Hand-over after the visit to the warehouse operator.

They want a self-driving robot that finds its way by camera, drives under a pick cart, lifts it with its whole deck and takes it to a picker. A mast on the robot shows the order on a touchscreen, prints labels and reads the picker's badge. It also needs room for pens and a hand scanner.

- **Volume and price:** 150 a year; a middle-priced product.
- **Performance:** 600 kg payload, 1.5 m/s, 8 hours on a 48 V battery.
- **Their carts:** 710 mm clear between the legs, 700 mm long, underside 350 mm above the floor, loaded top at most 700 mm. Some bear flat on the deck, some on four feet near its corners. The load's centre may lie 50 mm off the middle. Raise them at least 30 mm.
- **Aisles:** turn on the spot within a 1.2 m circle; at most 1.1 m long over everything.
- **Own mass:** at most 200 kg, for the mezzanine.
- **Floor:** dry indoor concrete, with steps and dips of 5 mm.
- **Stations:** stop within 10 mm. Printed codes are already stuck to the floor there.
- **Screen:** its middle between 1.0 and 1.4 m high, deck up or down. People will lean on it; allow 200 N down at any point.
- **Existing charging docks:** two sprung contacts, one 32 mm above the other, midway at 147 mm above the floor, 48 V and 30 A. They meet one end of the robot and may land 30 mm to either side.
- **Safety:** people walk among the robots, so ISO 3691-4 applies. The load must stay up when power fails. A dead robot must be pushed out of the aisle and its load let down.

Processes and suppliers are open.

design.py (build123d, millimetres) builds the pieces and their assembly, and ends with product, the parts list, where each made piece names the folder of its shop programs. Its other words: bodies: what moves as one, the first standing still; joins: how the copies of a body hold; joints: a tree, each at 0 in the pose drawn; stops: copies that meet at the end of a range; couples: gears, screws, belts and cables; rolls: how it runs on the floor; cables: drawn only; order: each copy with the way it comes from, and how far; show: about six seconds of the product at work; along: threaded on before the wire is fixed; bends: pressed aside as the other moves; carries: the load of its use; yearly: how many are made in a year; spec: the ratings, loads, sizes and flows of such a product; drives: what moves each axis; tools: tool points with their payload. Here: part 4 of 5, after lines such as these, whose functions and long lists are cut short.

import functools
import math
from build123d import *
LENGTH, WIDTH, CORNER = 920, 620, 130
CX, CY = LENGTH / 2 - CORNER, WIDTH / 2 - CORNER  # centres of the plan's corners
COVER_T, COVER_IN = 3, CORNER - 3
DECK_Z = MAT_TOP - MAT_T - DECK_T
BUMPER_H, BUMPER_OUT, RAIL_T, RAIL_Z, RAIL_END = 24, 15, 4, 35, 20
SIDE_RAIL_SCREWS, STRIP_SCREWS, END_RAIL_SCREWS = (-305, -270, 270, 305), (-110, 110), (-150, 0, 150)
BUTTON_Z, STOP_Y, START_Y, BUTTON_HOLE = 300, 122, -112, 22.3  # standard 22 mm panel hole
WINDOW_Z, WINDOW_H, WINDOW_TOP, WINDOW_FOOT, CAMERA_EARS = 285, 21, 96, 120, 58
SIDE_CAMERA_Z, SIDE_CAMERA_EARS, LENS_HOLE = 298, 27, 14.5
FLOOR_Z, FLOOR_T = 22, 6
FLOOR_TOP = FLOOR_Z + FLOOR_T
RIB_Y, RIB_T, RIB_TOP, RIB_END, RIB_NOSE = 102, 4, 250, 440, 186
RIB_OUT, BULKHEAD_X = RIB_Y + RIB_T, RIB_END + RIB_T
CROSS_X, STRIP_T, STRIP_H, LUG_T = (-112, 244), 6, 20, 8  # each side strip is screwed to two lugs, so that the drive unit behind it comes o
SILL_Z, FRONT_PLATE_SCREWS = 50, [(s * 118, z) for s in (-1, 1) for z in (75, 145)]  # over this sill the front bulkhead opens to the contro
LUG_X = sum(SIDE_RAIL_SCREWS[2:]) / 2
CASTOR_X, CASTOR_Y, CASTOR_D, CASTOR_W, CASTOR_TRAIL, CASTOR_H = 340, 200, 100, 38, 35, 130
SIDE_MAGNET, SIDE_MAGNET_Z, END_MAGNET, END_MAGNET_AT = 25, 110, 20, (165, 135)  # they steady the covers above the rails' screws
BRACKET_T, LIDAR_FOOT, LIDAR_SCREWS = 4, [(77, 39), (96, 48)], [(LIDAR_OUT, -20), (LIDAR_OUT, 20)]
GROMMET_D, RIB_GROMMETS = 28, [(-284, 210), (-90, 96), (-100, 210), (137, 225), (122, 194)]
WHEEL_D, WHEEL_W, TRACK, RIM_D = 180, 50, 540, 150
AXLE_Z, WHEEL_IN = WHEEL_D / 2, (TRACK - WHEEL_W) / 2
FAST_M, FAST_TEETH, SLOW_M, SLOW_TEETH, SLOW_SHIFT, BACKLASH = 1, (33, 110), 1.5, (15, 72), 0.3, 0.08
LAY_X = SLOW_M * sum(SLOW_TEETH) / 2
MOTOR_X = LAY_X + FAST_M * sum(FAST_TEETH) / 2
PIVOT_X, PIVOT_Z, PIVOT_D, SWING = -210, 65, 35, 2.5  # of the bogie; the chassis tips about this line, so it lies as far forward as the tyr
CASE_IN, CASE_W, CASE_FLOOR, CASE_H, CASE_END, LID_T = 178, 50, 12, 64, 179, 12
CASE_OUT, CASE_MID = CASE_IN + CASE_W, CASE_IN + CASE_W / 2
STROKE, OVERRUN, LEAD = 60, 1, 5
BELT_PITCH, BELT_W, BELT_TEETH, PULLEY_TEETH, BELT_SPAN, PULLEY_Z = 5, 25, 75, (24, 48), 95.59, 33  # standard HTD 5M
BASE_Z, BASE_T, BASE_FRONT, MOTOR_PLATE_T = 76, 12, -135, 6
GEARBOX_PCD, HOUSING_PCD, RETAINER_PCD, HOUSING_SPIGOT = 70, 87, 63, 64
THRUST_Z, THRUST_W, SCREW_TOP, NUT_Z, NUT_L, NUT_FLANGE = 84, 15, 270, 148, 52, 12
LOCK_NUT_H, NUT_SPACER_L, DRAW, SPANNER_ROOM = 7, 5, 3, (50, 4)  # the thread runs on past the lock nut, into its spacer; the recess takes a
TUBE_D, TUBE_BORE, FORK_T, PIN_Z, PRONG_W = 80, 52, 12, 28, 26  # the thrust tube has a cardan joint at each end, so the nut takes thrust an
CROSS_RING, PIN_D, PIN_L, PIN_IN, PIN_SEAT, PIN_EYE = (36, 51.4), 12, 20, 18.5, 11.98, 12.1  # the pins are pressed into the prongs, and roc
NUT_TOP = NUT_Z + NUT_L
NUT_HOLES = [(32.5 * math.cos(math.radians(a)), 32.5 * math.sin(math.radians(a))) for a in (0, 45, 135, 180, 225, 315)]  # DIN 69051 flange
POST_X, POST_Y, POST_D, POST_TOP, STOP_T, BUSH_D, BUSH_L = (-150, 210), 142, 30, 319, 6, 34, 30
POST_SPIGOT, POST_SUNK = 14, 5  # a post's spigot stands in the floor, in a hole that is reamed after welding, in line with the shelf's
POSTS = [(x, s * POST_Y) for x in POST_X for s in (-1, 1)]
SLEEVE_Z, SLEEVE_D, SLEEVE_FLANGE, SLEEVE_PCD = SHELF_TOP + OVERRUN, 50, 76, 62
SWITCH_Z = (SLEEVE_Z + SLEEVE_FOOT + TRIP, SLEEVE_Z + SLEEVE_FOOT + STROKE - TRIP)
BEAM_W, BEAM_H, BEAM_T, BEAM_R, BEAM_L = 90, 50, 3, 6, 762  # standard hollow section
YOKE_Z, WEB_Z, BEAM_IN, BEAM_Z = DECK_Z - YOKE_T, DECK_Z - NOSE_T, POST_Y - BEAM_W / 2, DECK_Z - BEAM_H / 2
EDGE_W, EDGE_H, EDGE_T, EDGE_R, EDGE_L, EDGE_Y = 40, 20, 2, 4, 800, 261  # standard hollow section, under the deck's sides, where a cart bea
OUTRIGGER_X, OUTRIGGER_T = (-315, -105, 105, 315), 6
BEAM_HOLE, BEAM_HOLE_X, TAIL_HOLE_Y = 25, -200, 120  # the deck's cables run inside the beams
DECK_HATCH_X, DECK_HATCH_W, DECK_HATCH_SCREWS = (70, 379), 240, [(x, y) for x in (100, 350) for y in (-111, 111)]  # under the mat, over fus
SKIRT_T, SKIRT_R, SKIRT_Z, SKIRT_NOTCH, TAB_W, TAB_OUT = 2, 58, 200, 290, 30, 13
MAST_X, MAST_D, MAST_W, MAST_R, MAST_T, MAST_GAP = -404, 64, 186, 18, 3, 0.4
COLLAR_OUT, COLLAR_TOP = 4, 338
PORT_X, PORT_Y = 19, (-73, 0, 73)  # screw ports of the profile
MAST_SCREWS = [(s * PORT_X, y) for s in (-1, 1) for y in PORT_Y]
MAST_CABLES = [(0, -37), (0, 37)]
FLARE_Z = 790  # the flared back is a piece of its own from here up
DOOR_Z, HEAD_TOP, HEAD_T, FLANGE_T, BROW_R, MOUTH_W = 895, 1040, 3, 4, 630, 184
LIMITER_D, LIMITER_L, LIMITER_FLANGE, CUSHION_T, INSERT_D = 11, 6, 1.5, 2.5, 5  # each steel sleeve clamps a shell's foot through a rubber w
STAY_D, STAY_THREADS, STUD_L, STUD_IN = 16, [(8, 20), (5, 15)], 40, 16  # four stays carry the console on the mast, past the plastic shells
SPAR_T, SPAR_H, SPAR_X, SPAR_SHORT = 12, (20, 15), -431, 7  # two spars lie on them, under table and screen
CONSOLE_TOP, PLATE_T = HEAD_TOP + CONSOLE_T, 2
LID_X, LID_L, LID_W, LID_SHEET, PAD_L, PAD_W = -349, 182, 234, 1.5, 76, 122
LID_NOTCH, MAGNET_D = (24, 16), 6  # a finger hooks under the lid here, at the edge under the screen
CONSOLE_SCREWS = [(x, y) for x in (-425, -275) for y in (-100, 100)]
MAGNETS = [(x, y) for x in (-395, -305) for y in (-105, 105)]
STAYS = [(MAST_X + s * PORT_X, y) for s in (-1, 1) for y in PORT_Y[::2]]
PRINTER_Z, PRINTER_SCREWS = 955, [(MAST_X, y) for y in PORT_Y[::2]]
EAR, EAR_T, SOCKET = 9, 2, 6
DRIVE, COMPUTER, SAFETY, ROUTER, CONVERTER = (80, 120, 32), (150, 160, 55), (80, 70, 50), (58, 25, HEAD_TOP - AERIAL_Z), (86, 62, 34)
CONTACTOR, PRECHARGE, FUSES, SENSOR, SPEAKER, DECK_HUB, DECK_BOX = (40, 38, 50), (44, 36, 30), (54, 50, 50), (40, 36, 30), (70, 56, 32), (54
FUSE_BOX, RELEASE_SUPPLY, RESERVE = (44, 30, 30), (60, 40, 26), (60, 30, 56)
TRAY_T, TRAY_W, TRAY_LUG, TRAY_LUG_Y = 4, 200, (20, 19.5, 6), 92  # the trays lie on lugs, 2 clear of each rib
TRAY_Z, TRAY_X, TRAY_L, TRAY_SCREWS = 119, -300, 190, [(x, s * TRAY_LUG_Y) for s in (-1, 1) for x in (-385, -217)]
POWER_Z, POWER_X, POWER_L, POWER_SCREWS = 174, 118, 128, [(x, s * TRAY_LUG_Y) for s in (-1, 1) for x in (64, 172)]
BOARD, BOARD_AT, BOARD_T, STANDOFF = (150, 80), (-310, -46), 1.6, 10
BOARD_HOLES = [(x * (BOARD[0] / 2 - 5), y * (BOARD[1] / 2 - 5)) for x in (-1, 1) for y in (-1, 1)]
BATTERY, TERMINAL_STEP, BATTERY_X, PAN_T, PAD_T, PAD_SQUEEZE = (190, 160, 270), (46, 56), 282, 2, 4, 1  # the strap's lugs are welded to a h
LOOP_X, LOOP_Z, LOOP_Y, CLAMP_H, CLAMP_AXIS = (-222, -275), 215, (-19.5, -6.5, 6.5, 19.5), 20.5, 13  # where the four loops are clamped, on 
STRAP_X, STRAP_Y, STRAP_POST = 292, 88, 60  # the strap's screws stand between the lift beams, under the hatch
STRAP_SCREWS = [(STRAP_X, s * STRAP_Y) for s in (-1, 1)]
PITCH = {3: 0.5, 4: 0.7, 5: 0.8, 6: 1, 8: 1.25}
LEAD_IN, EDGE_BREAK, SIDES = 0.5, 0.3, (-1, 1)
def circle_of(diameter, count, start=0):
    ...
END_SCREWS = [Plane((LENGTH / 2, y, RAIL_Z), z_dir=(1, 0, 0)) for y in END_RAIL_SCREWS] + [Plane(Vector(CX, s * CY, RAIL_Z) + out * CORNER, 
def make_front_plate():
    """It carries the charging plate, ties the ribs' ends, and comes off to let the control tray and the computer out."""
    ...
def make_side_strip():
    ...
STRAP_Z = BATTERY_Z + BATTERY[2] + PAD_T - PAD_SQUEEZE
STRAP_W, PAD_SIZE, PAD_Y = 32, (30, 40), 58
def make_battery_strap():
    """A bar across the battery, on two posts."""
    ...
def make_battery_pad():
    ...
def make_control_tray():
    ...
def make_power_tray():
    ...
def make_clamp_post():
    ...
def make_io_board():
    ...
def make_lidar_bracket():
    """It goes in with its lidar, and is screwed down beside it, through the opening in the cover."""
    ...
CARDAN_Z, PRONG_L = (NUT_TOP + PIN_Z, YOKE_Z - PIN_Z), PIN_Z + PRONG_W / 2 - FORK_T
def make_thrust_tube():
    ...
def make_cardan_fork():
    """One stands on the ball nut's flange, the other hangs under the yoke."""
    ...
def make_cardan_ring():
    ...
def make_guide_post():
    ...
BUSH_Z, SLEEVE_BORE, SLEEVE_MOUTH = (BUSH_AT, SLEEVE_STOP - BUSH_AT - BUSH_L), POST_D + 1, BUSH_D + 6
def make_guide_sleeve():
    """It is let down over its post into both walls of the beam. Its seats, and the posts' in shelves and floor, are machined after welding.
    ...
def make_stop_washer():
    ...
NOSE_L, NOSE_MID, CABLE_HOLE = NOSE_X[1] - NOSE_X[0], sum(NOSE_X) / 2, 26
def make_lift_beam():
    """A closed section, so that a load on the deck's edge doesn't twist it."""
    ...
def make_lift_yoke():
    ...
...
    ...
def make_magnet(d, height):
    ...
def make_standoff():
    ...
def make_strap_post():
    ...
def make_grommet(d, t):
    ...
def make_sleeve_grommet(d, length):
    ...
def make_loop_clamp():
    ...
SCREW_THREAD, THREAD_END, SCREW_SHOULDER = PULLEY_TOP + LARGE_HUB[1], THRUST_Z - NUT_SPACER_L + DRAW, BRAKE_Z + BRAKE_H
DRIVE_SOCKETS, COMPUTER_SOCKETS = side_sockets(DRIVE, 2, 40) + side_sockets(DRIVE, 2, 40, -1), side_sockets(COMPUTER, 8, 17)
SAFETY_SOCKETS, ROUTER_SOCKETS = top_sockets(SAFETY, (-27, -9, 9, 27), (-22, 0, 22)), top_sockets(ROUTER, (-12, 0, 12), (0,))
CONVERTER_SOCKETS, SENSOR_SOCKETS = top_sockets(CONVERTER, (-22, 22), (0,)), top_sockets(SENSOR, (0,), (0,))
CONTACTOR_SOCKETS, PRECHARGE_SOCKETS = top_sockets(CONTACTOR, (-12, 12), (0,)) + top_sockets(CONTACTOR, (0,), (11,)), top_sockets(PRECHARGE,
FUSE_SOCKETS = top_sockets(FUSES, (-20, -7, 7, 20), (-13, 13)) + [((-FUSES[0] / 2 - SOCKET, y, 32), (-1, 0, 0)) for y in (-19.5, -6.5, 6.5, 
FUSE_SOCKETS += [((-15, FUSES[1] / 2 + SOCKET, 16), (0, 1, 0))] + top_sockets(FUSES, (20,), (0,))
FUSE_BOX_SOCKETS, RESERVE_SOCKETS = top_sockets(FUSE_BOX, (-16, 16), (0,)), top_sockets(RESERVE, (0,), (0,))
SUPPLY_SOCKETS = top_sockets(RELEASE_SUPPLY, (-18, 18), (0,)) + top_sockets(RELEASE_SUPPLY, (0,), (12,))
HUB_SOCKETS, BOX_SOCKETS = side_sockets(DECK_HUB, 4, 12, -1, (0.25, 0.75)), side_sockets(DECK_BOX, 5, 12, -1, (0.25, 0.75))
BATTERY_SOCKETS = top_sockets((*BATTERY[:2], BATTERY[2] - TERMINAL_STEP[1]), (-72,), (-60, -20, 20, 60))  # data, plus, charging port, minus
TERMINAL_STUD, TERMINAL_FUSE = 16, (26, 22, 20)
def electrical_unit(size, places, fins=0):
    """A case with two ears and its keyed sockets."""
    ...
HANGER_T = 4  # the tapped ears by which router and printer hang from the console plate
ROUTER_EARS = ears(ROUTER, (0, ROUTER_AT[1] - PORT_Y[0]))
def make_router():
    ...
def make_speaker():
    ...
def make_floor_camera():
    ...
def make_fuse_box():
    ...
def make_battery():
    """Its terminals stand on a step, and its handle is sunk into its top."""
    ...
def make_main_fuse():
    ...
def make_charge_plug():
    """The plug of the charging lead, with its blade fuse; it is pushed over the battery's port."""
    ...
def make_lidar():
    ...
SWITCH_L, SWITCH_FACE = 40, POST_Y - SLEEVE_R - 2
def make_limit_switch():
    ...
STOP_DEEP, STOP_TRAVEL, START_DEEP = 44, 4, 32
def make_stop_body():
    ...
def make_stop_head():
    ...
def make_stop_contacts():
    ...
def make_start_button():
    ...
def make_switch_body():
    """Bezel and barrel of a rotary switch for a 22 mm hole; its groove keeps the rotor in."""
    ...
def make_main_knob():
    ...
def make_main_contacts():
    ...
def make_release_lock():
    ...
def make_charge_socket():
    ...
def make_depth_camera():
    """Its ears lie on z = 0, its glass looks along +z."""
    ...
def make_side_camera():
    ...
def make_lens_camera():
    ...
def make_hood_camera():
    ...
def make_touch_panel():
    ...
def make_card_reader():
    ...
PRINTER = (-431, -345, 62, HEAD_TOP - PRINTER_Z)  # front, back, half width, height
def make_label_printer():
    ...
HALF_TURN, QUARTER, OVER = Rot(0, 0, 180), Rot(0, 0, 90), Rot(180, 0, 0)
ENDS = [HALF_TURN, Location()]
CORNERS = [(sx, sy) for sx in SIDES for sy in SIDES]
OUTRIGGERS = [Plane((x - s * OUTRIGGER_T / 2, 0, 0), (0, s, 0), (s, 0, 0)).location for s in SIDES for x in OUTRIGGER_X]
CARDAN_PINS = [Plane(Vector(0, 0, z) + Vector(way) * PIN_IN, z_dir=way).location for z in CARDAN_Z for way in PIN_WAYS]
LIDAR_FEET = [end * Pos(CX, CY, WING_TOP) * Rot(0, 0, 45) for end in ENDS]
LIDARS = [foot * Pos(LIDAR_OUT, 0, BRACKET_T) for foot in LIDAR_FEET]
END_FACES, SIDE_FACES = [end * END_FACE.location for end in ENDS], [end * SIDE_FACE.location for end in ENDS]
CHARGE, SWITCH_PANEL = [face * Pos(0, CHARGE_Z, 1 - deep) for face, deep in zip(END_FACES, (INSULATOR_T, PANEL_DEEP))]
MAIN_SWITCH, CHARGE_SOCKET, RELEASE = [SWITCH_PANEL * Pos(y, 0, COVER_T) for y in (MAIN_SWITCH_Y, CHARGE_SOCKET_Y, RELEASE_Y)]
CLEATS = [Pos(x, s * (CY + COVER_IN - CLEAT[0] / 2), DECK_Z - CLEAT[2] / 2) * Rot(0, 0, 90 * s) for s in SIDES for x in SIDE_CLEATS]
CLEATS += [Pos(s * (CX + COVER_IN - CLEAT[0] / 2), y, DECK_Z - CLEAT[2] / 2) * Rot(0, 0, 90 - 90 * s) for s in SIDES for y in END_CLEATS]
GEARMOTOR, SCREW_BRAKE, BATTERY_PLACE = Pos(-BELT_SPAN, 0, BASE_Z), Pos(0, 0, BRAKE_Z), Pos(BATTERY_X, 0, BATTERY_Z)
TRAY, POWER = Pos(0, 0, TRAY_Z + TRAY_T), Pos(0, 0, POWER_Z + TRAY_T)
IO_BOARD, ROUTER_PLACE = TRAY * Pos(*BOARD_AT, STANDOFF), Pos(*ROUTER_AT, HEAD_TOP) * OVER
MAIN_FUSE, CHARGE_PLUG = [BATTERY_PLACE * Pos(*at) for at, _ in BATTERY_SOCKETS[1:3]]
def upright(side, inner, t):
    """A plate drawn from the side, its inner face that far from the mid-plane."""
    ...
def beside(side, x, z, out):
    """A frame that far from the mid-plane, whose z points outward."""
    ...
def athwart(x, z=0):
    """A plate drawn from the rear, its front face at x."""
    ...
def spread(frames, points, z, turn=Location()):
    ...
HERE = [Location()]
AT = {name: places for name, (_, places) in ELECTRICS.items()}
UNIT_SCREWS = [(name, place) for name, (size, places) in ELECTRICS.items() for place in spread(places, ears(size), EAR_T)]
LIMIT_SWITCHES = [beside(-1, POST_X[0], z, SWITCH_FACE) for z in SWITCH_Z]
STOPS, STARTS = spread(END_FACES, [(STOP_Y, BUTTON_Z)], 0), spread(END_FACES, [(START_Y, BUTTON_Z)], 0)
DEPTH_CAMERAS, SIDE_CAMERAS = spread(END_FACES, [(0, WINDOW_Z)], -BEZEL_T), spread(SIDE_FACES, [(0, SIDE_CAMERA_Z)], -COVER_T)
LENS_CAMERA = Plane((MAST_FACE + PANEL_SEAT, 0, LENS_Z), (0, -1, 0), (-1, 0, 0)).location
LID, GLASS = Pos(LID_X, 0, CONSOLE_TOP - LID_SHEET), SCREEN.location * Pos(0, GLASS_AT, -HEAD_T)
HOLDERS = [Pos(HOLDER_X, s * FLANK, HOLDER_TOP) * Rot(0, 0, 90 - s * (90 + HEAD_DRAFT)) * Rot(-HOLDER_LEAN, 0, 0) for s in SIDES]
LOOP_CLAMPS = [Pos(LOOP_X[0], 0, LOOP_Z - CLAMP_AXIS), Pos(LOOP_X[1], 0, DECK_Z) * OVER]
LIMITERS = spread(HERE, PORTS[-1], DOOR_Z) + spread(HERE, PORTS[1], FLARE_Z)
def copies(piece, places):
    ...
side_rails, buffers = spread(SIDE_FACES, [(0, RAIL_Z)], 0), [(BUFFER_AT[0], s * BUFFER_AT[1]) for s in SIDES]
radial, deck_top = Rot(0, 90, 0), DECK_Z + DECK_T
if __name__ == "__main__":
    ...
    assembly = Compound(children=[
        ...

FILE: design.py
        Pos(0, 0, CARDAN_Z[0] - PRONG_W / 2) * QUARTER * make_thrust_tube(),  # Thrust tube-1
        *copies(make_cardan_fork(), [Pos(0, 0, NUT_TOP), Pos(0, 0, YOKE_Z) * OVER]),  # Cardan fork
        *copies(make_cardan_ring(), [Pos(0, 0, z - PRONG_W / 2) for z in CARDAN_Z]),  # Cardan ring
        *copies(make_dowel(PIN_D, PIN_L), CARDAN_PINS),  # Cardan pin
        *copies(make_cap_screw(8, 25), spread(HERE, NUT_HOLES, NUT_TOP - NUT_FLANGE, OVER)),  # Ball nut screw
        *copies(make_guide_post(), spread(HERE, POSTS, FLOOR_TOP - POST_SUNK)),  # Guide post
        *copies(make_flat_screw(6, 16), spread(HERE, POSTS, FLOOR_Z - STOP_T, OVER)),  # Post screw
        *copies(make_stop_washer(), spread(HERE, POSTS, POST_TOP) + spread(HERE, POSTS, FLOOR_Z, OVER)),  # Stop washer
        *copies(make_flat_screw(6, 16), spread(HERE, POSTS, POST_TOP + STOP_T)),  # Stop washer screw
        *copies(make_guide_sleeve(), spread(HERE, POSTS, SLEEVE_Z)),  # Guide sleeve
        *copies(make_race(POST_D + 0.12, BUSH_D + 0.08, BUSH_L), [Pos(*at, SLEEVE_Z + z) for at in POSTS for z in BUSH_Z]),  # Guide bush

        *copies(make_lift_beam(), [Pos(0, s * POST_Y, BEAM_Z) for s in SIDES]),  # Lift beam
        Pos(0, 0, DECK_Z) * QUARTER * make_lift_yoke(),  # Lift yoke-1
        Pos(-NOSE_MID, 0, DECK_Z) * make_end_beam(),  # End beam-1
        athwart(BEAM_L / 2, BEAM_Z) * make_tail_plate(),  # Tail plate-1
        *copies(make_outrigger(), OUTRIGGERS),  # Outrigger
        *copies(make_edge_rail(), [Pos(0, s * EDGE_Y, DECK_Z - EDGE_H / 2) for s in SIDES]),  # Edge rail
        Pos(0, 0, DECK_Z) * make_deck_plate(),  # Deck plate-1
        Pos(0, 0, DECK_Z) * make_deck_hatch(),  # Deck hatch-1
        *copies(make_flat_screw(4, 10), spread(HERE, DECK_HATCH_SCREWS, deck_top)),  # Deck hatch screw
        *copies(make_flat_screw(5, 10), spread(HERE, SLEEVE_SCREWS, deck_top)),  # Sleeve screw
        *copies(make_button_screw(8, 20), spread(HERE, NUT_HOLES, DECK_Z)),  # Tube screw
        *copies(make_flat_screw(4, 10), spread(HERE, DECK_SCREWS, deck_top)),  # Deck screw
        Pos(0, 0, deck_top) * make_deck_mat(),  # Deck mat-1
        *copies(make_skirt(), [end * Pos(0, 0, SKIRT_Z) for end in ENDS]),  # Skirt
        *copies(make_button_screw(4, 6), spread(ENDS, SKIRT_SCREWS, DECK_Z - SKIRT_T, OVER)),  # Skirt screw
        *copies(make_end_rim(), ENDS),  # End rim
        *copies(make_side_rim(), ENDS),  # Side rim
        *copies(make_rim_cleat(), CLEATS),  # Rim cleat
        *copies(make_flat_screw(4, 20), spread(HERE, CLEAT_SCREWS, deck_top)),  # Cleat screw
        *copies(make_camera_bezel(), END_FACES),  # Camera bezel
        *copies(make_depth_camera(), DEPTH_CAMERAS),  # Depth camera
        *copies(make_tapping_screw(2.9, 9.5), spread(DEPTH_CAMERAS, [(s * CAMERA_EARS, 8) for s in SIDES], -EAR_T, OVER)),  # Depth camera screw
        *copies(make_side_camera(), SIDE_CAMERAS),  # Side camera
        *copies(make_button_screw(3, 8), spread(SIDE_CAMERAS, [(s * SIDE_CAMERA_EARS, 0) for s in SIDES], COVER_T)),  # Side camera screw
        *copies(make_stop_body(), STOPS),  # Stop button body
        *copies(make_stop_head(), STOPS),  # Stop button head
        *copies(make_ring(22, 29, 6, -COVER_T - 6), STOPS),  # Stop button nut
        *copies(make_stop_contacts(), STOPS),  # Stop button contacts
        *copies(make_start_button(), STARTS),  # Start button
        *copies(make_nut(22, 25, 3), spread(STARTS, [(0, 0)], -COVER_T, OVER)),  # Start button nut

        HALF_TURN * make_front_cover(),  # Front cover-1
        make_rear_cover(),  # Rear cover-1
        *copies(make_side_cover(), ENDS),  # Side cover
        *copies(make_magnet(END_MAGNET, CX + COVER_IN - BULKHEAD_X), spread(END_FACES, [(s * END_MAGNET_AT[0], END_MAGNET_AT[1]) for s in SIDES], BULKHEAD_X - LENGTH / 2)),  # End cover magnet
        *copies(make_magnet(SIDE_MAGNET, STRIP_T), spread(SIDE_FACES, [(s * LUG_X, SIDE_MAGNET_Z) for s in SIDES], -COVER_T - STRIP_T)),  # Side cover magnet
        *copies(make_side_strip(), spread(SIDE_FACES, [(0, FLOOR_TOP)], -COVER_T - STRIP_T)),  # Side strip
        *copies(make_end_rail(), ENDS),  # End rail
        *copies(make_side_rail(), side_rails),  # Side rail
        *copies(make_flat_screw(4, 12), [end * place.offset(RAIL_T).location for end in ENDS for place in END_SCREWS]),  # End rail screw
        *copies(make_flat_screw(4, 20), spread(side_rails, [(x, 0) for x in SIDE_RAIL_SCREWS], RAIL_T)),  # Side rail screw
        *copies(make_flat_screw(4, 12), spread(side_rails, [(x, 0) for x in STRIP_SCREWS], RAIL_T)),  # Strip screw
        *copies(make_end_bumper(), ENDS),  # End bumper
        *copies(make_side_bumper(), ENDS),  # Side bumper
        HALF_TURN * athwart(BULKHEAD_X) * make_front_plate(),  # Front plate-1
        *copies(make_button_screw(5, 10), spread([HALF_TURN * athwart(BULKHEAD_X)], FRONT_PLATE_SCREWS, TRAY_T)),  # Front plate screw
        CHARGE * make_charging_insulator(),  # Charging insulator-1
        *copies(make_charging_contact(), spread([CHARGE], CONTACT_AT, INSULATOR_T - CONTACT_SUNK)),  # Charging contact
        *copies(make_flat_screw(5, 25), spread([CHARGE], CONTACT_SCREWS, INSULATOR_T + 0.5)),  # Contact screw
        *copies(make_nut(5, 8, 4.7), spread([CHARGE], CONTACT_SCREWS, 0, OVER)),  # Contact nut
        *copies(make_cap_screw(4, 12), spread([CHARGE], INSULATOR_SCREWS, INSULATOR_T - HEAD_ROOM[1])),  # Insulator screw
        SWITCH_PANEL * make_switch_panel(),  # Switch panel-1
        *copies(make_button_screw(4, 8), spread([SWITCH_PANEL], INSULATOR_SCREWS, COVER_T)),  # Switch panel screw
        MAIN_SWITCH * make_switch_body(),  # Main switch body-1
        MAIN_SWITCH * make_main_knob(),  # Main switch knob-1
        MAIN_SWITCH * make_ring(22, 29, 6, -COVER_T - 6),  # Main switch nut-1
        MAIN_SWITCH * make_main_contacts(),  # Main switch contacts-1
        RELEASE * make_switch_body(),  # Brake release body-1
        RELEASE * make_release_lock(),  # Brake release lock-1
        RELEASE * make_ring(22, 29, 6, -COVER_T - 6),  # Brake release nut-1
        RELEASE * make_stop_contacts(),  # Brake release contacts-1
        CHARGE_SOCKET * make_charge_socket(),  # Charging socket-1
        CHARGE_SOCKET * Pos(0, 0, -COVER_T) * OVER * make_nut(22, 25, 3),  # Charging socket nut-1
        *copies(make_lidar_bracket(), LIDAR_FEET),  # Lidar bracket
        *copies(make_lidar(), LIDARS),  # Lidar
        *copies(make_flat_screw(4, 10), spread(LIDAR_FEET, LIDAR_SCREWS, 0, OVER)),  # Lidar screw
        *copies(make_button_screw(5, 8), spread(LIDAR_FEET, LIDAR_FOOT, BRACKET_T)),  # Lidar bracket screw

        BATTERY_PLACE * make_battery(),  # Battery-1
        MAIN_FUSE * make_main_fuse(),  # Main fuse-1
        CHARGE_PLUG * make_charge_plug(),  # Charge plug-1
        *copies(make_strap_post(), spread(HERE, STRAP_SCREWS, STRAP_Z - STRAP_POST)),  # Strap post
        *copies(make_battery_pad(), [Pos(STRAP_X, s * PAD_Y, STRAP_Z - PAD_T) for s in SIDES]),  # Battery pad
        Pos(0, 0, STRAP_Z) * make_battery_strap(),  # Battery strap-1
        *copies(make_button_screw(5, 12), spread(HERE, STRAP_SCREWS, STRAP_Z + TRAY_T)),  # Strap screw
        Pos(0, 0, TRAY_Z) * make_control_tray(),  # Control tray-1
        *copies(make_button_screw(4, 10), spread([TRAY], TRAY_SCREWS, 0)),  # Control tray screw
        Pos(0, 0, POWER_Z) * make_power_tray(),  # Power tray-1
        *copies(make_button_screw(4, 10), spread([POWER], POWER_SCREWS, 0)),  # Power tray screw
        IO_BOARD * make_io_board(),  # IO board-1
        *copies(make_standoff(), spread([IO_BOARD], BOARD_HOLES, -STANDOFF)),  # Standoff
        *copies(make_cap_screw(3, 6), spread([IO_BOARD], BOARD_HOLES, BOARD_T)),  # Board screw
        *copies(electrical_unit(DRIVE, DRIVE_SOCKETS, 9), AT["Wheel servo drive"]),  # Wheel servo drive
        *copies(electrical_unit(DRIVE, DRIVE_SOCKETS, 9), AT["Lift servo drive"]),  # Lift servo drive
        *copies(make_speaker(), AT["Speaker"]),  # Speaker
        *copies(electrical_unit(COMPUTER, COMPUTER_SOCKETS, 17), AT["Computer"]),  # Computer
        *copies(electrical_unit(SENSOR, SENSOR_SOCKETS), AT["Inertial unit"]),  # Inertial unit
        *copies(make_floor_camera(), AT["Floor camera"]),  # Floor camera
        *copies(electrical_unit(CONVERTER, CONVERTER_SOCKETS, 3), AT["Converter 12 V"]),  # Converter 12 V
        *copies(electrical_unit(CONVERTER, CONVERTER_SOCKETS, 3), AT["Converter 24 V"]),  # Converter 24 V
        *copies(electrical_unit(CONVERTER, CONVERTER_SOCKETS[1:], 3), AT["Brake chopper"]),  # Brake chopper
        *copies(electrical_unit(RELEASE_SUPPLY, SUPPLY_SOCKETS), AT["Release converter"]),  # Release converter
        *copies(electrical_unit(RESERVE, RESERVE_SOCKETS), AT["Reserve battery"]),  # Reserve battery
        *copies(electrical_unit(SAFETY, SAFETY_SOCKETS), AT["Safety controller"]),  # Safety controller
        *copies(electrical_unit(PRECHARGE, PRECHARGE_SOCKETS), AT["Precharge relay"]),  # Precharge relay
        *copies(electrical_unit(CONTACTOR, CONTACTOR_SOCKETS), AT["Contactor"]),  # Contactor
        *copies(electrical_unit(FUSES, FUSE_SOCKETS), AT["Fuse block"]),  # Fuse block
        *copies(make_fuse_box(), AT["Fuse box"]),  # Fuse box
        *copies(electrical_unit(DECK_HUB, HUB_SOCKETS), AT["Deck hub"]),  # Deck hub
        *copies(electrical_unit(DECK_BOX, BOX_SOCKETS), AT["Deck box"]),  # Deck box
        *copies(make_cap_screw(4, 6), [place for _, place in UNIT_SCREWS]),  # Unit screw
        *copies(make_limit_switch(), LIMIT_SWITCHES),  # Limit switch
        *copies(make_nut(12, 17, 3), [beside(-1, POST_X[0], z, y) for z in SWITCH_Z for y in (RIB_Y - 3, RIB_OUT)]),  # Limit switch nut
        Pos(LOOP_X[0], 0, TRAY_Z + TRAY_T) * make_clamp_post(),  # Clamp post-1
        Pos(LOOP_X[0], 0, TRAY_Z) * OVER * make_cap_screw(4, 10),  # Clamp post screw-1
        *copies(make_loop_clamp(), LOOP_CLAMPS),  # Loop clamp
        *copies(make_cap_screw(4, 25), spread(LOOP_CLAMPS, [(0, 0)], CLAMP_H)),  # Loop clamp screw
        *copies(make_grommet(BEAM_HOLE, BEAM_T), [beside(s, BEAM_HOLE_X, BEAM_Z, y) for s in SIDES for y in (BEAM_IN, BEAM_IN + BEAM_W - BEAM_T)]),  # Beam grommet
        *copies(make_sleeve_grommet(CABLE_HOLE, COLLAR_TOP - WEB_Z), spread([Pos(MAST_X, 0)], MAST_CABLES, WEB_Z)),  # Mast grommet

        Pos(MAST_X, 0, deck_top) * make_mast_collar(),  # Mast collar-1
        Pos(MAST_X, 0, COLLAR_TOP) * make_mast_front(),  # Mast front-1
        Pos(MAST_X, 0, COLLAR_TOP) * HALF_TURN * make_mast_back(),  # Mast back-1
        *copies(make_cap_screw(8, 40), spread([Pos(MAST_X, 0)], MAST_SCREWS, WEB_Z, OVER)),  # Mast screw
        make_camera_panel(),  # Camera panel-1
        HOOD_FACE.location * make_hood_camera(),  # Hood camera-1
        LENS_CAMERA * make_lens_camera(),  # Lens camera-1
        make_head_front(),  # Head front-1
        make_head_back(),  # Head back-1
        *copies(make_limiter(), LIMITERS),  # Limiter
        *copies(make_ring(LIMITER_D, 15, CUSHION_T, LIMITER_L - CUSHION_T), LIMITERS),  # Limiter washer
        Pos(*PORTS[1][1], STAY_Z[1]) * make_cap_screw(8, 20),  # Head screw-1
        *copies(make_set_screw(8, STUD_L), spread(HERE, STAYS[:2], DOOR_Z + STUD_L - STUD_IN) + spread(HERE, STAYS[2:], FLARE_Z + STUD_L - STUD_IN)),  # Stay stud
        *copies(make_front_stay(), spread(HERE, STAYS[:2], STAY_Z[0])),  # Front stay
        *copies(make_back_stay(), spread(HERE, STAYS[2:], STAY_Z[1])),  # Back stay
        make_printer_panel(),  # Printer panel-1
        Pos(0, 0, PRINTER_Z) * make_label_printer(),  # Label printer-1
        *copies(make_cap_screw(4, 30), spread(HERE, PRINTER_SCREWS, SPAR_TOP)),  # Printer screw
        ROUTER_PLACE * make_router(),  # Router-1
        *copies(make_cap_screw(4, 30), spread(HERE, ROUTER_SCREWS, SPAR_TOP)),  # Router screw
        *copies(make_holder(), HOLDERS),  # Holder
        *copies(make_ring(4, INSERT_D, 4, -4), spread(HERE, CONSOLE_SCREWS, HEAD_TOP)),  # Insert
        make_console_plate(),  # Console plate-1
        *copies(make_console_spar(), [upright(s, PORT_Y[2] - SPAR_T / 2, SPAR_T) for s in SIDES]),  # Console spar
        *copies(make_cap_screw(5, 35), spread(HERE, STAYS, SPAR_TOP)),  # Spar screw
        make_console(),  # Console-1
        *copies(make_cap_screw(4, 10), spread(HERE, CONSOLE_SCREWS, HEAD_TOP + PLATE_T + HEAD_T)),  # Console screw
        GLASS * make_touch_panel(),  # Touch panel-1
        *copies(make_magnet(MAGNET_D, 3), spread(HERE, MAGNETS, CONSOLE_TOP - LID_SHEET - 3)),  # Magnet
        LID * make_console_lid(),  # Console lid-1
        LID * make_card_reader(),  # Card reader-1
    ])


# ---- The product
def each(name, count, block=0):
    """The names of one block of copies."""
    return [f"{name}-{block * count + k + 1}" for k in range(count)]


def of(block, *names, count=1):
    return [copy for name in names for copy in each(name, count, block)]


def twice(names):
    return [name for name in names for _ in (0, 1)]


def put(names, way=None, travel=40):
    step = {"put": names if isinstance(names, list) else [names]}
    return step | {"from": list(way), "travel": travel} if way else step


def group(name, steps, way, travel):
    return [{"group": name, "steps": steps}, put("@" + name, way, travel)]


def unit_screws(name, k=None):
    found = [f"Unit screw-{i + 1}" for i, (unit, _) in enumerate(UNIT_SCREWS) if unit == name]
    return found if k is None else found[2 * k:2 * k + 2]


def mount(name, way, travel, k=0):
    return [put(f"{name}-{k + 1}", way, travel), put(unit_screws(name, k), way, 10)]


def made(material, finish, *names):
    return {name: {"folder": name.lower().replace(" ", "_"), "material": material, "finish": finish} for name in names}


def standard(name, *pieces):
    return {piece: {"bought": name} for piece in pieces}


def bought(name, material, finish, grams, *threads):
    return {"bought": name, "material": material, "finish": finish, "grams": grams} | ({"threads": list(threads)} if threads else {})


def thread(d, start, end, male=False, pitch=None):
    return {"male": male, "d": d, "pitch": pitch or PITCH[d], "from": list(start), "to": list(end)}


UP, DOWN, FORE, AFT = (0, 0, 1), (0, 0, -1), (-1, 0, 0), (1, 0, 0)
WHITE, GREY, FRAME, BLACK = "#e6e7eb paint", "#a2a3aa paint", "#3c4046 paint", "black plastic"
SERVO = "servo motor 48 V 750 W 2.4 N m 3000 rpm, 80 mm flange, with 4 N m spring brake and safety-rated 17-bit encoder"
LIFT_SERVO = "servo gearmotor 48 V 400 W, planetary gearbox 8:1, 60 mm flange, with spring brake and absolute encoder"
BALL_SCREW, CASTOR = "ball screw and nut 32 x 5, thread 128 long, 18.8 kN", "swivel castor, top plate 100 x 85, 100 x 38 polyurethane, 300 kg"
TAPER, THRUST = "taper roller bearing 32005, 25 x 47 x 15", "angular-contact ball bearing 7205 B, 25 x 52 x 15"
STOP, START = "emergency stop button 22 mm, twist release, 2 NC", "panel push button 22 mm, momentary, flush, 24 V, with nut"
EDGE, SWITCH = "safety edge EPDM 24 x 15 with switch strip, 8k2, made to length", "inductive proximity switch M12 x 1, 24 V, 4 mm on all metals, with two nuts"
ISOLATOR, KEY_SWITCH = "battery isolator switch 22 mm, 48 V 100 A, rotary, can be padlocked", "key switch 22 mm, 24 V 3 A, three positions: the left stays put, the right springs back; 2 NO each way and 1 NC"
HOLDING_BRAKE = "spring-applied holding brake 12 N m, 24 V 14 W, bore 25"

PIECES = {
    **made("structural steel S355", FRAME, "Floor", "Right rib", "Left rib", "Castor shelf", "Lift beam", "Lift yoke", "End beam", "Tail plate", "Edge rail", "Outrigger"),
    **made("mild steel S235", FRAME, "Cross rib", "Post rib", "Bulkhead", "Front bulkhead", "Post shelf", "Lidar shelf", "Strip lug", "End strip", "Cheek", "Lift pillar", "Belt guard", "Tray lug", "Strap lug",
           "Buffer seat", "Battery pan"),
    **made("structural steel S355", "zinc steel", "Castor arm", "Side strip"),
    **made("mild steel S235", "zinc steel", "Lift base", "Motor plate", "Bearing retainer"),
    **made("mild steel S235", GREY, "Console lid"),
    **made("aluminium 5052-H32", "aluminium", "Battery strap", "Front plate", "Control tray", "Power tray", "Lidar bracket", "Deck plate", "Deck hatch"),
    **made("PC", "clear", "Belt hatch"),
    **made("aluminium 5052-H32", "black paint", "Skirt"),
    **made("aluminium 6061-T6", "aluminium", "Right rocker", "Left rocker", "Gear cover", "Wheel rim", "Guide sleeve", "Pivot collar", "Clamp post", "Front stay", "Back stay", "Console spar"),
    **made("aluminium 6061-T6", WHITE, "Mast collar"),
    **made("aluminium 6063-T6", WHITE, "Mast front", "Mast back"),
    **made("aluminium 6063-T6", "aluminium", "End rail", "Side rail"),
    **made("steel C45", "blackened steel", "Wheel hub", "Bearing housing", "Axle washer", "Heavy washer", "Stop washer", "Pivot washer", "Thrust tube", "Cardan fork", "Cardan ring"),
    **made("hardened shaft steel", "ground steel", "Guide post", "Pivot shaft"),
    **made("steel C45", "ground steel", "Bearing spacer", "Nut spacer"),
    **made("alloy steel 42CrMo4", "ground steel", "Axle"),
    **made("case-hardening steel 16MnCr5", "grey steel", "Output gear", "First gear", "Layshaft", "Motor pinion"),
    **made("ABS", WHITE, "Front cover", "Rear cover", "Side cover", "End rim", "Side rim"),
    **made("ABS", "white plastic", "Rim cleat"),
    **made("ABS", WHITE, "Head front", "Head back", "Console", "Holder"),
    **made("aluminium 5052-H32", WHITE, "Console plate"),
    **made("PA12", WHITE, "Camera bezel"),
    **made("PA12", GREY, "Printer panel", "Camera panel", "Switch panel"),
    **made("rubber EPDM", "#3b3b3c rubber", "Deck mat"),
    **made("foam", "black rubber", "Battery pad"),
    **made("phenolic laminate", "#8f6e62 plastic", "Charging insulator"),
    **made("copper", "copper", "Charging contact"),
    **made("FR4", "green plastic", "IO board"),
    **standard("ISO4762 M3x6", "Board screw"), **standard("ISO4762 M4x6", "Unit screw"), **standard("ISO4762 M4x10", "Console screw", "Clamp post screw"),
    **standard("ISO4762 M4x30", "Printer screw", "Router screw"), **standard("ISO4762 M5x35", "Spar screw"), **standard("ISO4026 M8x40", "Stay stud"),
    **standard("ISO4762 M4x12", "Insulator screw"), **standard("ISO4762 M4x25", "Loop clamp screw", "Brake screw"), **standard("ISO4762 M5x12", "Gearmotor screw"), **standard("ISO4762 M6x16", "Pinion screw"),
    **standard("ISO4762 M6x20", "Hub screw", "Motor screw", "Housing screw", "Tension screw"), **standard("ISO4762 M8x12", "Castor screw"), **standard("ISO4762 M8x20", "Axle screw", "Pivot screw", "Head screw"),
    **standard("ISO4762 M8x25", "Pillar screw", "Ball nut screw"), **standard("ISO4762 M8x30", "Arm screw"), **standard("ISO4762 M8x40", "Mast screw"),
    **standard("ISO7380 M3x8", "Side camera screw"), **standard("ISO7380 M4x6", "Skirt screw", "Hatch screw"), **standard("ISO7380 M4x8", "Switch panel screw"), **standard("ISO7380 M5x12", "Strap screw"),
    **standard("ISO7380 M4x10", "Control tray screw", "Power tray screw"), **standard("ISO7380 M5x8", "Lidar bracket screw"), **standard("ISO7380 M5x10", "Front plate screw"),
    **standard("ISO7380 M8x20", "Tube screw"),
    **standard("ISO10642 M4x10", "Deck screw", "Deck hatch screw", "Lidar screw"), **standard("ISO10642 M4x12", "End rail screw", "Strip screw"),
    **standard("ISO10642 M4x20", "Side rail screw", "Cleat screw"), **standard("ISO10642 M5x10", "Sleeve screw"), **standard("ISO10642 M5x16", "Retainer screw"),
    **standard("ISO10642 M5x25", "Contact screw"), **standard("ISO10642 M6x16", "Wheel screw", "Stop washer screw", "Post screw"), **standard("ISO10642 M6x25", "Gear cover screw"),

    **standard("ISO4026 M4x5", "Small set screw"), **standard("ISO4026 M5x10", "Large set screw"), **standard("ISO4026 M5x16", "Pivot set screw"), **standard("ISO4032 M5", "Contact nut"),
    **standard("TAPPING 2.9x9.5", "Depth camera screw"), **standard("ISO2338 6x16", "Dowel", "Arm dowel"),
    **standard("INSERT M4x4", "Insert"), **standard("MAGNET 6x3", "Magnet"), **standard("ORING 55x2", "Hub O-ring"), **standard("BEARING 6002", "Layshaft bearing inner", "Layshaft bearing outer"),
    "End cover magnet": bought("pot magnet 20 x 13, ferrite, 30 N", "steel and ferrite", "zinc steel", 26),
    "Side cover magnet": bought("pot magnet 25 x 6, ferrite, 40 N", "steel and ferrite", "zinc steel", 18),
    "Wave washer": bought("wave spring washer for bearing 6002, 31.6 x 26.4 x 0.4, 50 N", "spring steel", "blackened steel", 0.74) | {"flexible": True},
    "Axle key": bought("parallel key DIN 6885 B 8 x 7 x 18", "steel C45", "bright steel", 8),
    "Brake key": bought("parallel key DIN 6885 A 8 x 7 x 22", "steel C45", "bright steel", 9),
    "Layshaft key": bought("parallel key DIN 6885 A 5 x 5 x 12", "steel C45", "bright steel", 2),
    "Pinion key": bought("parallel key DIN 6885 A 6 x 6 x 25", "steel C45", "bright steel", 7),
    "Screw key": bought("parallel key DIN 6885 A 6 x 6 x 28", "steel C45", "bright steel", 8),
    "Gearmotor key": bought("parallel key DIN 6885 A 5 x 5 x 25", "steel C45", "bright steel", 5),
    "Standoff": bought("hexagon standoff M3 x 10, male and female", "brass", "nickel", 2, thread(3, (0, 0, 3), (0, 0, STANDOFF)), thread(3, (0, 0, -TRAY_T), (0, 0, 0), True)),
    "Strap post": bought("hexagon standoff M5 x 60, male and female", "steel", "zinc steel", 26, thread(5, (0, 0, STRAP_POST - 10), (0, 0, STRAP_POST)), thread(5, (0, 0, -8), (0, 0, 0), True)),
    "Limiter": bought("flanged compression limiter 8.4 x 11 x 6", "steel", "zinc steel", 3.3),
    "Limiter washer": bought("rubber washer 11 x 15 x 2.5", "rubber EPDM", "black rubber", 0.25),
    "Bearing shim": bought("shim ring 25 x 30 x 0.5", "spring steel", "bright steel", 0.8),
    "Pivot shim": bought("shim ring 35 x 45 x 2, DIN 988", "steel", "bright steel", 10),
    "Cardan pin": bought("hardened dowel pin 12 m6 x 20, ISO 8734", "bearing steel 100Cr6", "ground steel", 18),
    "Buffer": bought("bump stop 25 x 13 with stud M8, polyurethane rubber 90 Shore A", "rubber", "black rubber", 16, thread(8, (0, 0, -10), (0, 0, 0), True)),
    "Grommet": bought("rubber grommet 28 x 24 x 4", "rubber", "black rubber", 2),
    "Lead bush": bought("rubber sleeve grommet 6 x 3.4 x 6", "rubber", "black rubber", 0.2),
    "Mast grommet": bought("rubber sleeve grommet 26 x 23.4 x 20", "rubber", "black rubber", 3),
    "Beam grommet": bought("rubber grommet 25 x 21 x 3", "rubber", "black rubber", 1.5),
    "Loop clamp": bought("strain relief clamp for four 5 mm cables, one screw M4", "PA6", BLACK, 12),
    "Axle seal": bought("radial shaft seal 30 x 47 x 7", "rubber NBR", "black rubber", 12),
    "Pivot bush": bought("flanged composite bush 35 x 39 x 26, flange 47", "steel, bronze and PTFE", "grey steel", 55),
    "Guide bush": bought("polymer plain bush 30 x 34 x 30, filled with PTFE, runs dry", "acetal (POM)", "grey plastic", 9),
    "Taper cup": bought(TAPER, "bearing steel 100Cr6", "ground steel", 36),
    "Taper cone": bought(TAPER, "bearing steel 100Cr6", "ground steel", 74),
    "Thrust bearing outer": bought(THRUST, "bearing steel 100Cr6", "ground steel", 60),
    "Thrust bearing inner": bought(THRUST, "bearing steel 100Cr6", "ground steel", 70),
    "Castor plate": bought(CASTOR, "zinc steel", "zinc steel", 380),
    "Castor fork": bought(CASTOR, "zinc steel", "zinc steel", 600),
    "Castor wheel": bought(CASTOR, "polyurethane on cast iron", "black rubber", 850),
    "Tyre": bought("polyurethane band tyre 180 x 50, bore 150, 92 Shore A, 600 kg", "polyurethane on a steel band", "black rubber", 750),
    "Drive motor": bought(SERVO, "aluminium", "black paint", 2600),
    "Drive rotor": bought(SERVO, "steel", "bright steel", 900, thread(6, (0, 0, 20), (0, 0, 35))),
    "Lift gearmotor": bought(LIFT_SERVO, "aluminium", "black paint", 2500, *[thread(5, (x, y, 0), (x, y, 10)) for x, y in circle_of(GEARBOX_PCD, 4, 45)]),
    "Lift output": bought(LIFT_SERVO, "steel", "bright steel", 260),
    "Ball screw": bought(BALL_SCREW, "bearing steel", "bright steel", 1200, thread(32, (0, 0, SCREW_SHOULDER), (0, 0, SCREW_TOP), True, LEAD), thread(25, (0, 0, SCREW_THREAD), (0, 0, THREAD_END), True, 1.5)),
    "Ball nut": bought(BALL_SCREW, "bearing steel", "grey steel", 619, thread(32, (0, 0, 0), (0, 0, NUT_L), False, LEAD)),
    "Screw brake body": bought(HOLDING_BRAKE, "steel", "zinc steel", 880),
    "Screw brake rotor": bought(HOLDING_BRAKE, "steel", "grey steel", 210),
    "Lock nut": bought("bearing lock nut M25 x 1.5, self-locking", "steel", "blackened steel", 30, thread(25, (0, 0, 0), (0, 0, LOCK_NUT_H), False, 1.5)),
    "Small pulley": bought("timing pulley HTD 5M, 24 teeth, 25 mm belt, bore 14, keyway", "steel", "blackened steel", 210, thread(4, (9.3, 0, 33), (14, 0, 33))),
    "Large pulley": bought("timing pulley HTD 5M, 48 teeth, 25 mm belt, bore 20, keyway", "aluminium 6061", "aluminium", 350, thread(5, (12.8, 0, 34), (22.5, 0, 34))),
    "Lift belt": bought("timing belt round-tooth 5 mm, 25 wide, endless, 375 long, 75 teeth", "rubber", "black rubber", 32) | {"flexible": True},
    "End bumper": bought(EDGE, "rubber EPDM", "black rubber", 230),
    "Side bumper": bought(EDGE + ", straight", "rubber EPDM", "black rubber", 190),
    "Battery": bought("lithium iron phosphate battery 48 V 30 Ah, 100 A peak, in a steel box with protection, thermistor and a charging port of its own", "steel", "#26456e paint", 16000,
                      thread(8, BATTERY_SOCKETS[1][0], Vector(BATTERY_SOCKETS[1][0]) + (0, 0, TERMINAL_STUD), True)),
    "Main fuse": bought("battery terminal fuse 58 V 80 A, with insulating nut M8", "PA6 and copper", "#d23c10 plastic", 30, thread(8, (0, 0, 0), (0, 0, TERMINAL_STUD + 2))),
    "Charge plug": bought("battery plug, 2 poles, with blade fuse 58 V 25 A", "PA6", BLACK, 18),
    "Wheel servo drive": bought("servo drive 48 V, 20 A, 60 A peak, 24 V logic supply, CANopen, safe torque off, motor left open when off, brake and encoder pass-through", "aluminium", "black paint", 450),
    "Lift servo drive": bought("servo drive 48 V, 20 A, 60 A peak, 24 V logic supply, CANopen, safe torque off, dynamic braking when off, brake and encoder pass-through", "aluminium", "black paint", 450),
    "Computer": bought("fanless navigation computer 12 V 45 W", "aluminium", "dark grey paint", 1500),
    "Safety controller": bought("two-channel safety controller 24 V 4 W, with speed monitoring for two encoders and safe brake outputs", "PC", "yellow plastic", 250),
    "Router": bought("wireless router 24 V 4 W with two aerials", "aluminium", "dark grey paint", 140, *[thread(4, (*p, 0), (*p, HANGER_T)) for p in ROUTER_EARS]),
    "Converter 12 V": bought("DC converter 48 V to 12 V 120 W", "aluminium", "aluminium", 320),
    "Converter 24 V": bought("DC converter 48 V to 24 V 240 W", "aluminium", "aluminium", 380),
    "Release converter": bought("isolated DC converter 48 V to 24 V 40 W, with blocking diode and two outputs", "aluminium", "aluminium", 110),
    "Reserve battery": bought("lithium iron phosphate battery 22.4 V 0.6 Ah, 2 A, seven cells, with protection and charge limiter, kept full at 24 V", "PC", BLACK, 200),
    "Brake chopper": bought("brake chopper 48 V, on at 56.5 V, with 1.2 ohm resistor, 2.7 kW peak, 50 W mean, and thermal cut-out", "aluminium", "aluminium", 400),
    "Fuse box": bought("blade fuse box 32 V, three ways with fuses of 3 A, 5 A and 4 A", "PA6", BLACK, 60),
    "Contactor": bought("DC contactor 100 A, coil 24 V 2 W, with mirror contact", "PBT", BLACK, 190),
    "Precharge relay": bought("precharge relay 48 V with 22 ohm 50 W resistor, coil 24 V 1 W", "aluminium", "aluminium", 90),
    "Fuse block": bought("fuse and distribution block 58 V 100 A, with plus, minus and switched bus", "PA6", BLACK, 260),
    "Deck hub": bought("industrial USB 3 hub, 7 ports, 24 V 3 W", "aluminium", "dark grey paint", 150),
    "Deck box": bought("passive distribution box 24 V 4 A, 10 sockets", "PA6", BLACK, 140),
    "Inertial unit": bought("inertial measuring unit 5 V 0.5 W, USB", "aluminium", "orange paint", 60),
    "Floor camera": bought("floor code camera 5 V 2 W, USB", "aluminium", "black paint", 90),
    "Speaker": bought("boxed speaker 5 V 3 W, USB", "ABS", BLACK, 120),
    "Lidar": bought("safety laser scanner 270 degrees, 24 V 4 W, Ethernet", "PC", BLACK, 300, *[thread(4, (0, y, 0), (0, y, 8)) for _, y in LIDAR_SCREWS]),
    "Limit switch": bought(SWITCH, "brass", "nickel", 25, thread(12, (0, 0, 6 - SWITCH_L), (0, 0, 0), True, 1)),
    "Limit switch nut": bought("lock nut M12 x 1", "brass", "nickel", 3, thread(12, (0, 0, 0), (0, 0, 3), False, 1)),
    "Stop button body": bought(STOP, "PA6", "#d8481a plastic", 14, thread(22, (0, 0, -12), (0, 0, 0), True, 1.5)),
    "Stop button head": bought(STOP, "PA6", "#d23c10 plastic", 14),
    "Stop button nut": bought(STOP, "PA6", "grey plastic", 4, thread(22, (0, 0, -COVER_T - 6), (0, 0, -COVER_T), False, 1.5)),
    "Stop button contacts": bought(STOP, "PA6", "grey plastic", 28),
    "Main switch body": bought(ISOLATOR, "PA6", "yellow plastic", 15, thread(22, (0, 0, -18), (0, 0, 0), True, 1.5)),
    "Main switch knob": bought(ISOLATOR, "PA6", "#d23c10 plastic", 12),
    "Main switch nut": bought(ISOLATOR, "PA6", "grey plastic", 4, thread(22, (0, 0, -COVER_T - 6), (0, 0, -COVER_T), False, 1.5)),
    "Main switch contacts": bought(ISOLATOR, "PA6", "grey plastic", 130, thread(22, (0, 0, -18), (0, 0, -12), False, 1.5)),
    "Brake release body": bought(KEY_SWITCH, "PA6", BLACK, 15, thread(22, (0, 0, -12), (0, 0, 0), True, 1.5)),
    "Brake release lock": bought(KEY_SWITCH, "brass", "nickel", 17),
    "Brake release nut": bought(KEY_SWITCH, "PA6", "grey plastic", 4, thread(22, (0, 0, -COVER_T - 6), (0, 0, -COVER_T), False, 1.5)),
    "Brake release contacts": bought(KEY_SWITCH, "PA6", "grey plastic", 28),
    "Charging socket": bought("panel socket 22 mm, 2 poles, 58 V 20 A, with cap", "brass", "nickel", 45, thread(22, (0, 0, -16), (0, 0, 0), True, 1)),
    "Charging socket nut": bought("lock nut M22 x 1", "brass", "nickel", 4, thread(22, (0, 0, 0), (0, 0, 3), False, 1)),
    "Start button": bought(START, "stainless steel", "grey steel", 30, thread(22, (0, 0, -16), (0, 0, 0), True, 1)),
    "Start button nut": bought("lock nut M22 x 1", "brass", "nickel", 4, thread(22, (0, 0, 0), (0, 0, 3), False, 1)),
    "Depth camera": bought("stereo depth camera 5 V 2 W, USB", "aluminium", BLACK, 75),
    "Side camera": bought("wide-angle camera 5 V 1 W, USB", "aluminium", BLACK, 30, *[thread(3, (s * SIDE_CAMERA_EARS, 0, -5), (s * SIDE_CAMERA_EARS, 0, 0)) for s in SIDES]),
    "Hood camera": bought("depth camera module 5 V 2 W, USB", "aluminium", BLACK, 45),
    "Lens camera": bought("camera module 5 V 1 W, USB", "aluminium", BLACK, 12),
    "Touch panel": bought("touch panel computer 10.1 inch, 24 V 10 W, with cover glass", "glass", "#38393a plastic", 600),
    "Card reader": bought("RFID card reader 5 V 1 W, USB", "PC", "#6c6c72 plastic", 70),
    "Label printer": bought("thermal label printer 4 inch, 24 V 40 W", "ABS", BLACK, 600, *[thread(4, (*p, PRINTER[3] - HANGER_T), (*p, PRINTER[3])) for p in PRINTER_SCREWS]),
}

# Medium threadlocker on the screws of drive units, bogies, castors, lift, mast, stays and battery strap
# The gear cases are packed with grease; liquid gasket closes cover and motor flange, and the threadlocker seals the holes that run through
# With 600 kg centred, 1,545 N m hold the rear castors down: they stay down under the full spring brakes while the load's centre lies under 1.28 m, 1.04 m if it stands 50 forward, 0.8 m if 100.
BODIES = {"chassis": ["Floor-1"]}
JOINTS, JOINS, COUPLES, ENDS_AT, DRIVES = [], [], [], [], []
DRIVE_STEPS, RIBS = [], ["Right rib-1", "Left rib-1"]
for k, (name, s) in enumerate(zip(("right", "left"), SIDES)):
    one, two = (lambda piece: f"{piece}-{k + 1}"), (lambda piece, i: f"{piece}-{2 * k + i}")
    case, out, inward = f"{name.capitalize()} rocker-1", (0, s, 0), (0, -s, 0)
    BODIES[f"{name} rocker"] = ([case] + of(k, "Gear cover", "Wheel hub", "Hub O-ring", "Axle seal", "Wave washer", "Drive motor", "Castor arm", "Buffer", "Castor plate") + each("Gear cover screw", 7, k) + each("Hub screw", 6, k)
                                + of(k, "Dowel", "Arm dowel", "Taper cup", "Layshaft bearing outer", "Pivot bush", count=2) + of(k, "Motor screw", "Arm screw", "Castor screw", count=4))
    BODIES[f"{name} wheel"] = of(k, "Axle", "Wheel rim", "Tyre", "Bearing spacer", "Bearing shim", "Output gear", "Axle washer", "Axle screw") + of(k, "Taper cone", "Axle key", count=2) + each("Wheel screw", 6, k)
    BODIES[f"{name} layshaft"] = of(k, "Layshaft", "Layshaft key", "First gear") + each("Layshaft bearing inner", 2, k)
    BODIES[f"{name} rotor"] = of(k, "Drive rotor", "Pinion key", "Motor pinion", "Heavy washer", "Pinion screw")
    JOINTS += [{"name": f"{name} rocker", "type": "hinge", "on": "chassis", "moves": f"{name} rocker", "at": [PIVOT_X, s * CASE_MID, PIVOT_Z], "axis": [0, 1, 0], "range": [-SWING, SWING]}]
    JOINTS += [{"name": f"{name} {shaft}", "type": "hinge", "on": f"{name} rocker", "moves": f"{name} {shaft}", "at": [x, s * y, AXLE_Z], "axis": [0, 1, 0]}
               for shaft, x, y in (("wheel", 0, TRACK / 2), ("layshaft", LAY_X, CASE_MID), ("rotor", MOTOR_X, CASE_IN))]
    COUPLES += [{"follows": f"{name} layshaft", "drive": f"{name} wheel", "ratio": -SLOW_TEETH[1] / SLOW_TEETH[0], "between": [one("Layshaft"), one("Output gear")]},
                {"follows": f"{name} rotor", "drive": f"{name} layshaft", "ratio": -FAST_TEETH[1] / FAST_TEETH[0], "between": [one("Motor pinion"), one("First gear")]}]
    ENDS_AT += [{"joint": f"{name} rocker", "at": way * SWING, "between": [one("Castor arm"), RIBS[k]]} for way in SIDES]
    DRIVES += [{"joint": f"{name} wheel", "by": [one("Drive motor"), one("Drive rotor")], "rated": 35, "peak": 100, "speed": 955, "brake": True}]
    JOINS += [[a, b, "press"] for a, b in [
        (one("First gear"), one("Layshaft")), (one("Axle seal"), one("Wheel hub")), (one("Tyre"), one("Wheel rim")),
        *[pair for i in (1, 2) for pair in ((two("Pivot bush", i), case), (two("Dowel", i), case), (two("Arm dowel", i), case), (two("Taper cup", i), one("Wheel hub")), (two("Taper cone", i), one("Axle")),
                                            (two("Layshaft bearing inner", i), one("Layshaft")))]]]
    layshaft = [put(one("Layshaft")), put(one("Layshaft key"), AFT, 8), put(one("First gear"), inward, 30),
                *[put([two("Layshaft bearing outer", i), two("Layshaft bearing inner", i)], way, 12) for i, way in ((1, inward), (2, out))]]
    gears = [put(one("Output gear")), put(one("Axle washer"), inward, 10), *group(f"{name} lay", layshaft, AFT, 60)]  # held in mesh, they go into the cover together
    output = [put(one("Gear cover")), *group(f"{name} hub", [put(one("Wheel hub")), put(one("Hub O-ring"), inward, 12)], out, 15), put(each("Hub screw", 6, k), out, 25),
              put([two("Taper cup", 2), two("Taper cone", 2)], out, 30), put(one("Axle seal"), out, 12), put(one("Axle"), out, 75), put(one("Bearing shim"), inward, 50), put(one("Bearing spacer"), inward, 50),
              put([two("Taper cup", 1), two("Taper cone", 1)], inward, 40), put(one("Wave washer"), inward, 12), put(each("Axle key", 2, k), inward, 25),
              *group(f"{name} gears", gears, inward, 35), put(one("Axle screw"), inward, 45)]
    motor = [put(of(k, "Drive motor", "Drive rotor")), put(one("Pinion key"), AFT, 8), put(one("Motor pinion"), out, 35), put(one("Heavy washer"), out, 10), put(one("Pinion screw"), out, 20)]
    unit = [put(case), put(two("Pivot bush", 1), inward, 30), put(two("Pivot bush", 2), out, 30), put(each("Dowel", 2, k), out, 15),
            *group(f"{name} output", output, out, 55), put(each("Gear cover screw", 7, k), out, 30), *group(f"{name} motor", motor, inward, 50), put(each("Motor screw", 4, k), inward, 25),
            put(each("Arm dowel", 2, k), UP, 15), put(one("Castor arm"), UP, 10), put(each("Arm screw", 4, k), UP, 35), put(one("Buffer"), UP, 15)]
    DRIVE_STEPS += [put(one("Pivot shim"), out, 120), put(one("Pivot collar"), out, 120), *group(f"{name} drive unit", unit, out, 300), put(one("Pivot washer"), out, 10), put(one("Pivot screw"), out, 25),
                    *group(f"{name} drive wheel", [put(one("Wheel rim")), put(one("Tyre"), out, 55)], out, 80), put(each("Wheel screw", 6, k), out, 20)]

for k, (sx, sy) in enumerate(CORNERS):
    BODIES[f"castor fork {k + 1}"], BODIES[f"castor wheel {k + 1}"] = of(k, "Castor fork"), of(k, "Castor wheel")
    carrier = ("right rocker", "left rocker", "chassis", "chassis")[k]
    JOINTS += [{"name": f"castor swivel {k + 1}", "type": "hinge", "on": carrier, "moves": f"castor fork {k + 1}", "at": [sx * CASTOR_X, sy * CASTOR_Y, CASTOR_H], "axis": [0, 0, 1]},
               {"name": f"castor wheel {k + 1}", "type": "hinge", "on": f"castor fork {k + 1}", "moves": f"castor wheel {k + 1}", "at": [sx * CASTOR_X - CASTOR_TRAIL, sy * CASTOR_Y, CASTOR_D / 2], "axis": [0, 1, 0]}]

RIB_RINGS, TAIL_RINGS = [each("Grommet", len(RIB_GROMMETS), k) for k in (0, 1)], each("Grommet", 2, len(RIB_GROMMETS))
DECK_COPIES = {
    1: ["Deck plate", "Deck hatch", "Deck mat", "Lift yoke", "End beam", "Tail plate", "Thrust tube", "Ball nut", "Deck hub", "Deck box", "Mast collar", "Mast front", "Mast back", "Camera panel", "Hood camera",
        "Lens camera", "Head front", "Head back", "Printer panel", "Label printer", "Router", "Console plate", "Console", "Touch panel", "Console lid", "Card reader", "Head screw"],
    2: ["Lift beam", "Skirt", "End rim", "Side rim", "Camera bezel", "Depth camera", "Side camera", "Stop button body", "Stop button nut", "Stop button contacts", "Start button",
        "Start button nut", "Printer screw", "Router screw", "Holder", "Mast grommet", "Edge rail", "Cardan fork", "Cardan ring", "Front stay", "Back stay", "Console spar"],
    4: ["Guide sleeve", "Deck hatch screw", "Beam grommet", "Depth camera screw", "Side camera screw", "Insert", "Console screw", "Magnet", "Stay stud", "Spar screw"], 5: ["Limiter", "Limiter washer"],
    6: ["Ball nut screw", "Tube screw", "Mast screw"], 8: ["Deck screw", "Skirt screw", "Guide bush", "Outrigger", "Cardan pin"], 12: ["Rim cleat", "Cleat screw"], 16: ["Sleeve screw"]}
BODIES["deck"] = ([copy for count, names in DECK_COPIES.items() for copy in of(0, *names, count=count)] + unit_screws("Deck hub") + unit_screws("Deck box") + TAIL_RINGS
                  + of(1, "Loop clamp", "Loop clamp screw"))
BODIES["lift screw"] = of(0, "Ball screw", "Nut spacer", "Lock nut", "Screw key", "Large pulley", "Large set screw", "Screw brake rotor", "Brake key") + each("Thrust bearing inner", 2)
BODIES["lift output"] = of(0, "Lift output", "Gearmotor key", "Small pulley", "Small set screw")
JOINTS += [{"name": "lift", "type": "slide", "on": "chassis", "moves": "deck", "at": [0, 0, NUT_Z], "axis": [0, 0, 1], "range": [0, STROKE]},
           {"name": "lift screw", "type": "hinge", "on": "chassis", "moves": "lift screw", "at": [0, 0, THRUST_Z + THRUST_W], "axis": [0, 0, 1]},
           {"name": "lift output", "type": "hinge", "on": "chassis", "moves": "lift output", "at": [-BELT_SPAN, 0, BASE_Z], "axis": [0, 0, 1]}]
COUPLES += [{"follows": "lift screw", "drive": "lift", "ratio": -360 / LEAD, "between": ["Ball screw-1", "Ball nut-1"], "unit": True},
            {"follows": "lift output", "drive": "lift screw", "between": ["Small pulley-1", "Large pulley-1"], "belt": "Lift belt-1"}]
# The motor could lift 20 kN all day; its servo drive limits the current to what the screw and the frame bear.
DRIVES += [{"joint": "lift", "by": ["Lift gearmotor-1", "Lift output-1"], "rated": 12000, "peak": 18000, "speed": 15, "brake": True}]
for k, (name, s) in enumerate(zip(("front", "rear"), SIDES)):
    BODIES[f"{name} stop button"] = of(k, "Stop button head")
    JOINTS += [{"name": f"{name} stop button", "type": "slide", "on": "deck", "moves": f"{name} stop button", "at": [s * LENGTH / 2, s * STOP_Y, BUTTON_Z], "axis": [-s, 0, 0], "range": [0, STOP_TRAVEL]}]

for name, body, copy, place, turn in (("main switch", "Main switch body-1", "Main switch knob-1", MAIN_SWITCH, [0, 90]), ("brake release", "Brake release body-1", "Brake release lock-1", RELEASE, [-45, 45])):
    BODIES[name] = [copy]
    JOINTS += [{"name": name, "type": "hinge", "on": "chassis", "moves": name, "at": list(place.position), "axis": [1, 0, 0], "range": turn, "holds_by": [body, copy]}]

END_COVERS, BULKHEADS = ["Front cover-1", "Rear cover-1"], ["Front bulkhead-1", "Bulkhead-1"]
RIMS = 4 * ["Side rim-1"] + 4 * ["Side rim-2"] + 2 * ["End rim-1"] + 2 * ["End rim-2"]  # by cleat
ON_FLOOR = RIBS + BULKHEADS + of(0, "End strip", "Cross rib", "Post rib", "Cheek", "Belt guard", count=2) + each("Strip lug", 4) + each("Lift pillar", 6) + ["Battery pan-1"]
# MIG fillet welds; end strips and lugs are welded on their inner side only
JOINS += [[copy, "Floor-1", "weld"] for copy in ON_FLOOR]
for k, rib in enumerate(RIBS):
    on_this_rib = of(k, "Cross rib", "Post rib", "Castor shelf", "Post shelf", "Lidar shelf", "Cheek", "Strap lug", "Buffer seat") + BULKHEADS + each("Belt guard", 2) + each("Tray lug", 2, k) + each("Tray lug", 2, k + 2)
    JOINS += [[copy, rib, "weld"] for copy in on_this_rib]
    JOINS += [[f"{a}-{k + 1}", f"{b}-{k + 1}", "weld"] for a, b in (("Castor shelf", "Cross rib"), ("Post shelf", "Post rib"))] + [[f"Lidar shelf-{k + 1}", BULKHEADS[k], "weld"], [f"Castor shelf-{k + 1}", "Bulkhead-1", "weld"]]
    JOINS += [[arm, tube, "weld"] for arm in each("Outrigger", len(OUTRIGGER_X), k) for tube in of(k, "Lift beam", "Edge rail")]
JOINS += [[cross, beam, "weld"] for cross in ("Lift yoke-1", "End beam-1", "Tail plate-1") for beam in each("Lift beam", 2)]
# Two-part epoxy for magnets, bezels, panels and spars
JOINS += [[a, b, "glue"] for a, b in [
    *zip(each("End cover magnet", 4), twice(END_COVERS)), *zip(each("Side cover magnet", 4), twice(each("Side cover", 2))), *zip(each("Magnet", 4), 4 * ["Console-1"]),
    *zip(each("Camera bezel", 2), each("End rim", 2)), ("Camera panel-1", "Mast front-1"), ("Printer panel-1", "Head front-1"), *zip(each("Console spar", 2), 2 * ["Console plate-1"])]]
# Solvent cement, ABS on bare ABS, for cleats and holders
JOINS += [[a, b, "glue"] for a, b in [*zip(each("Rim cleat", 12), RIMS), *zip(each("Holder", 2), 2 * ["Head back-1"])]]
# Mounting tape for the pads and the bought modules
JOINS += [[a, b, "glue"] for a, b in [
    *zip(each("Battery pad", 2), 2 * ["Battery strap-1"]), ("Hood camera-1", "Camera panel-1"), ("Lens camera-1", "Camera panel-1"), ("Touch panel-1", "Console-1"), ("Card reader-1", "Console lid-1")]]
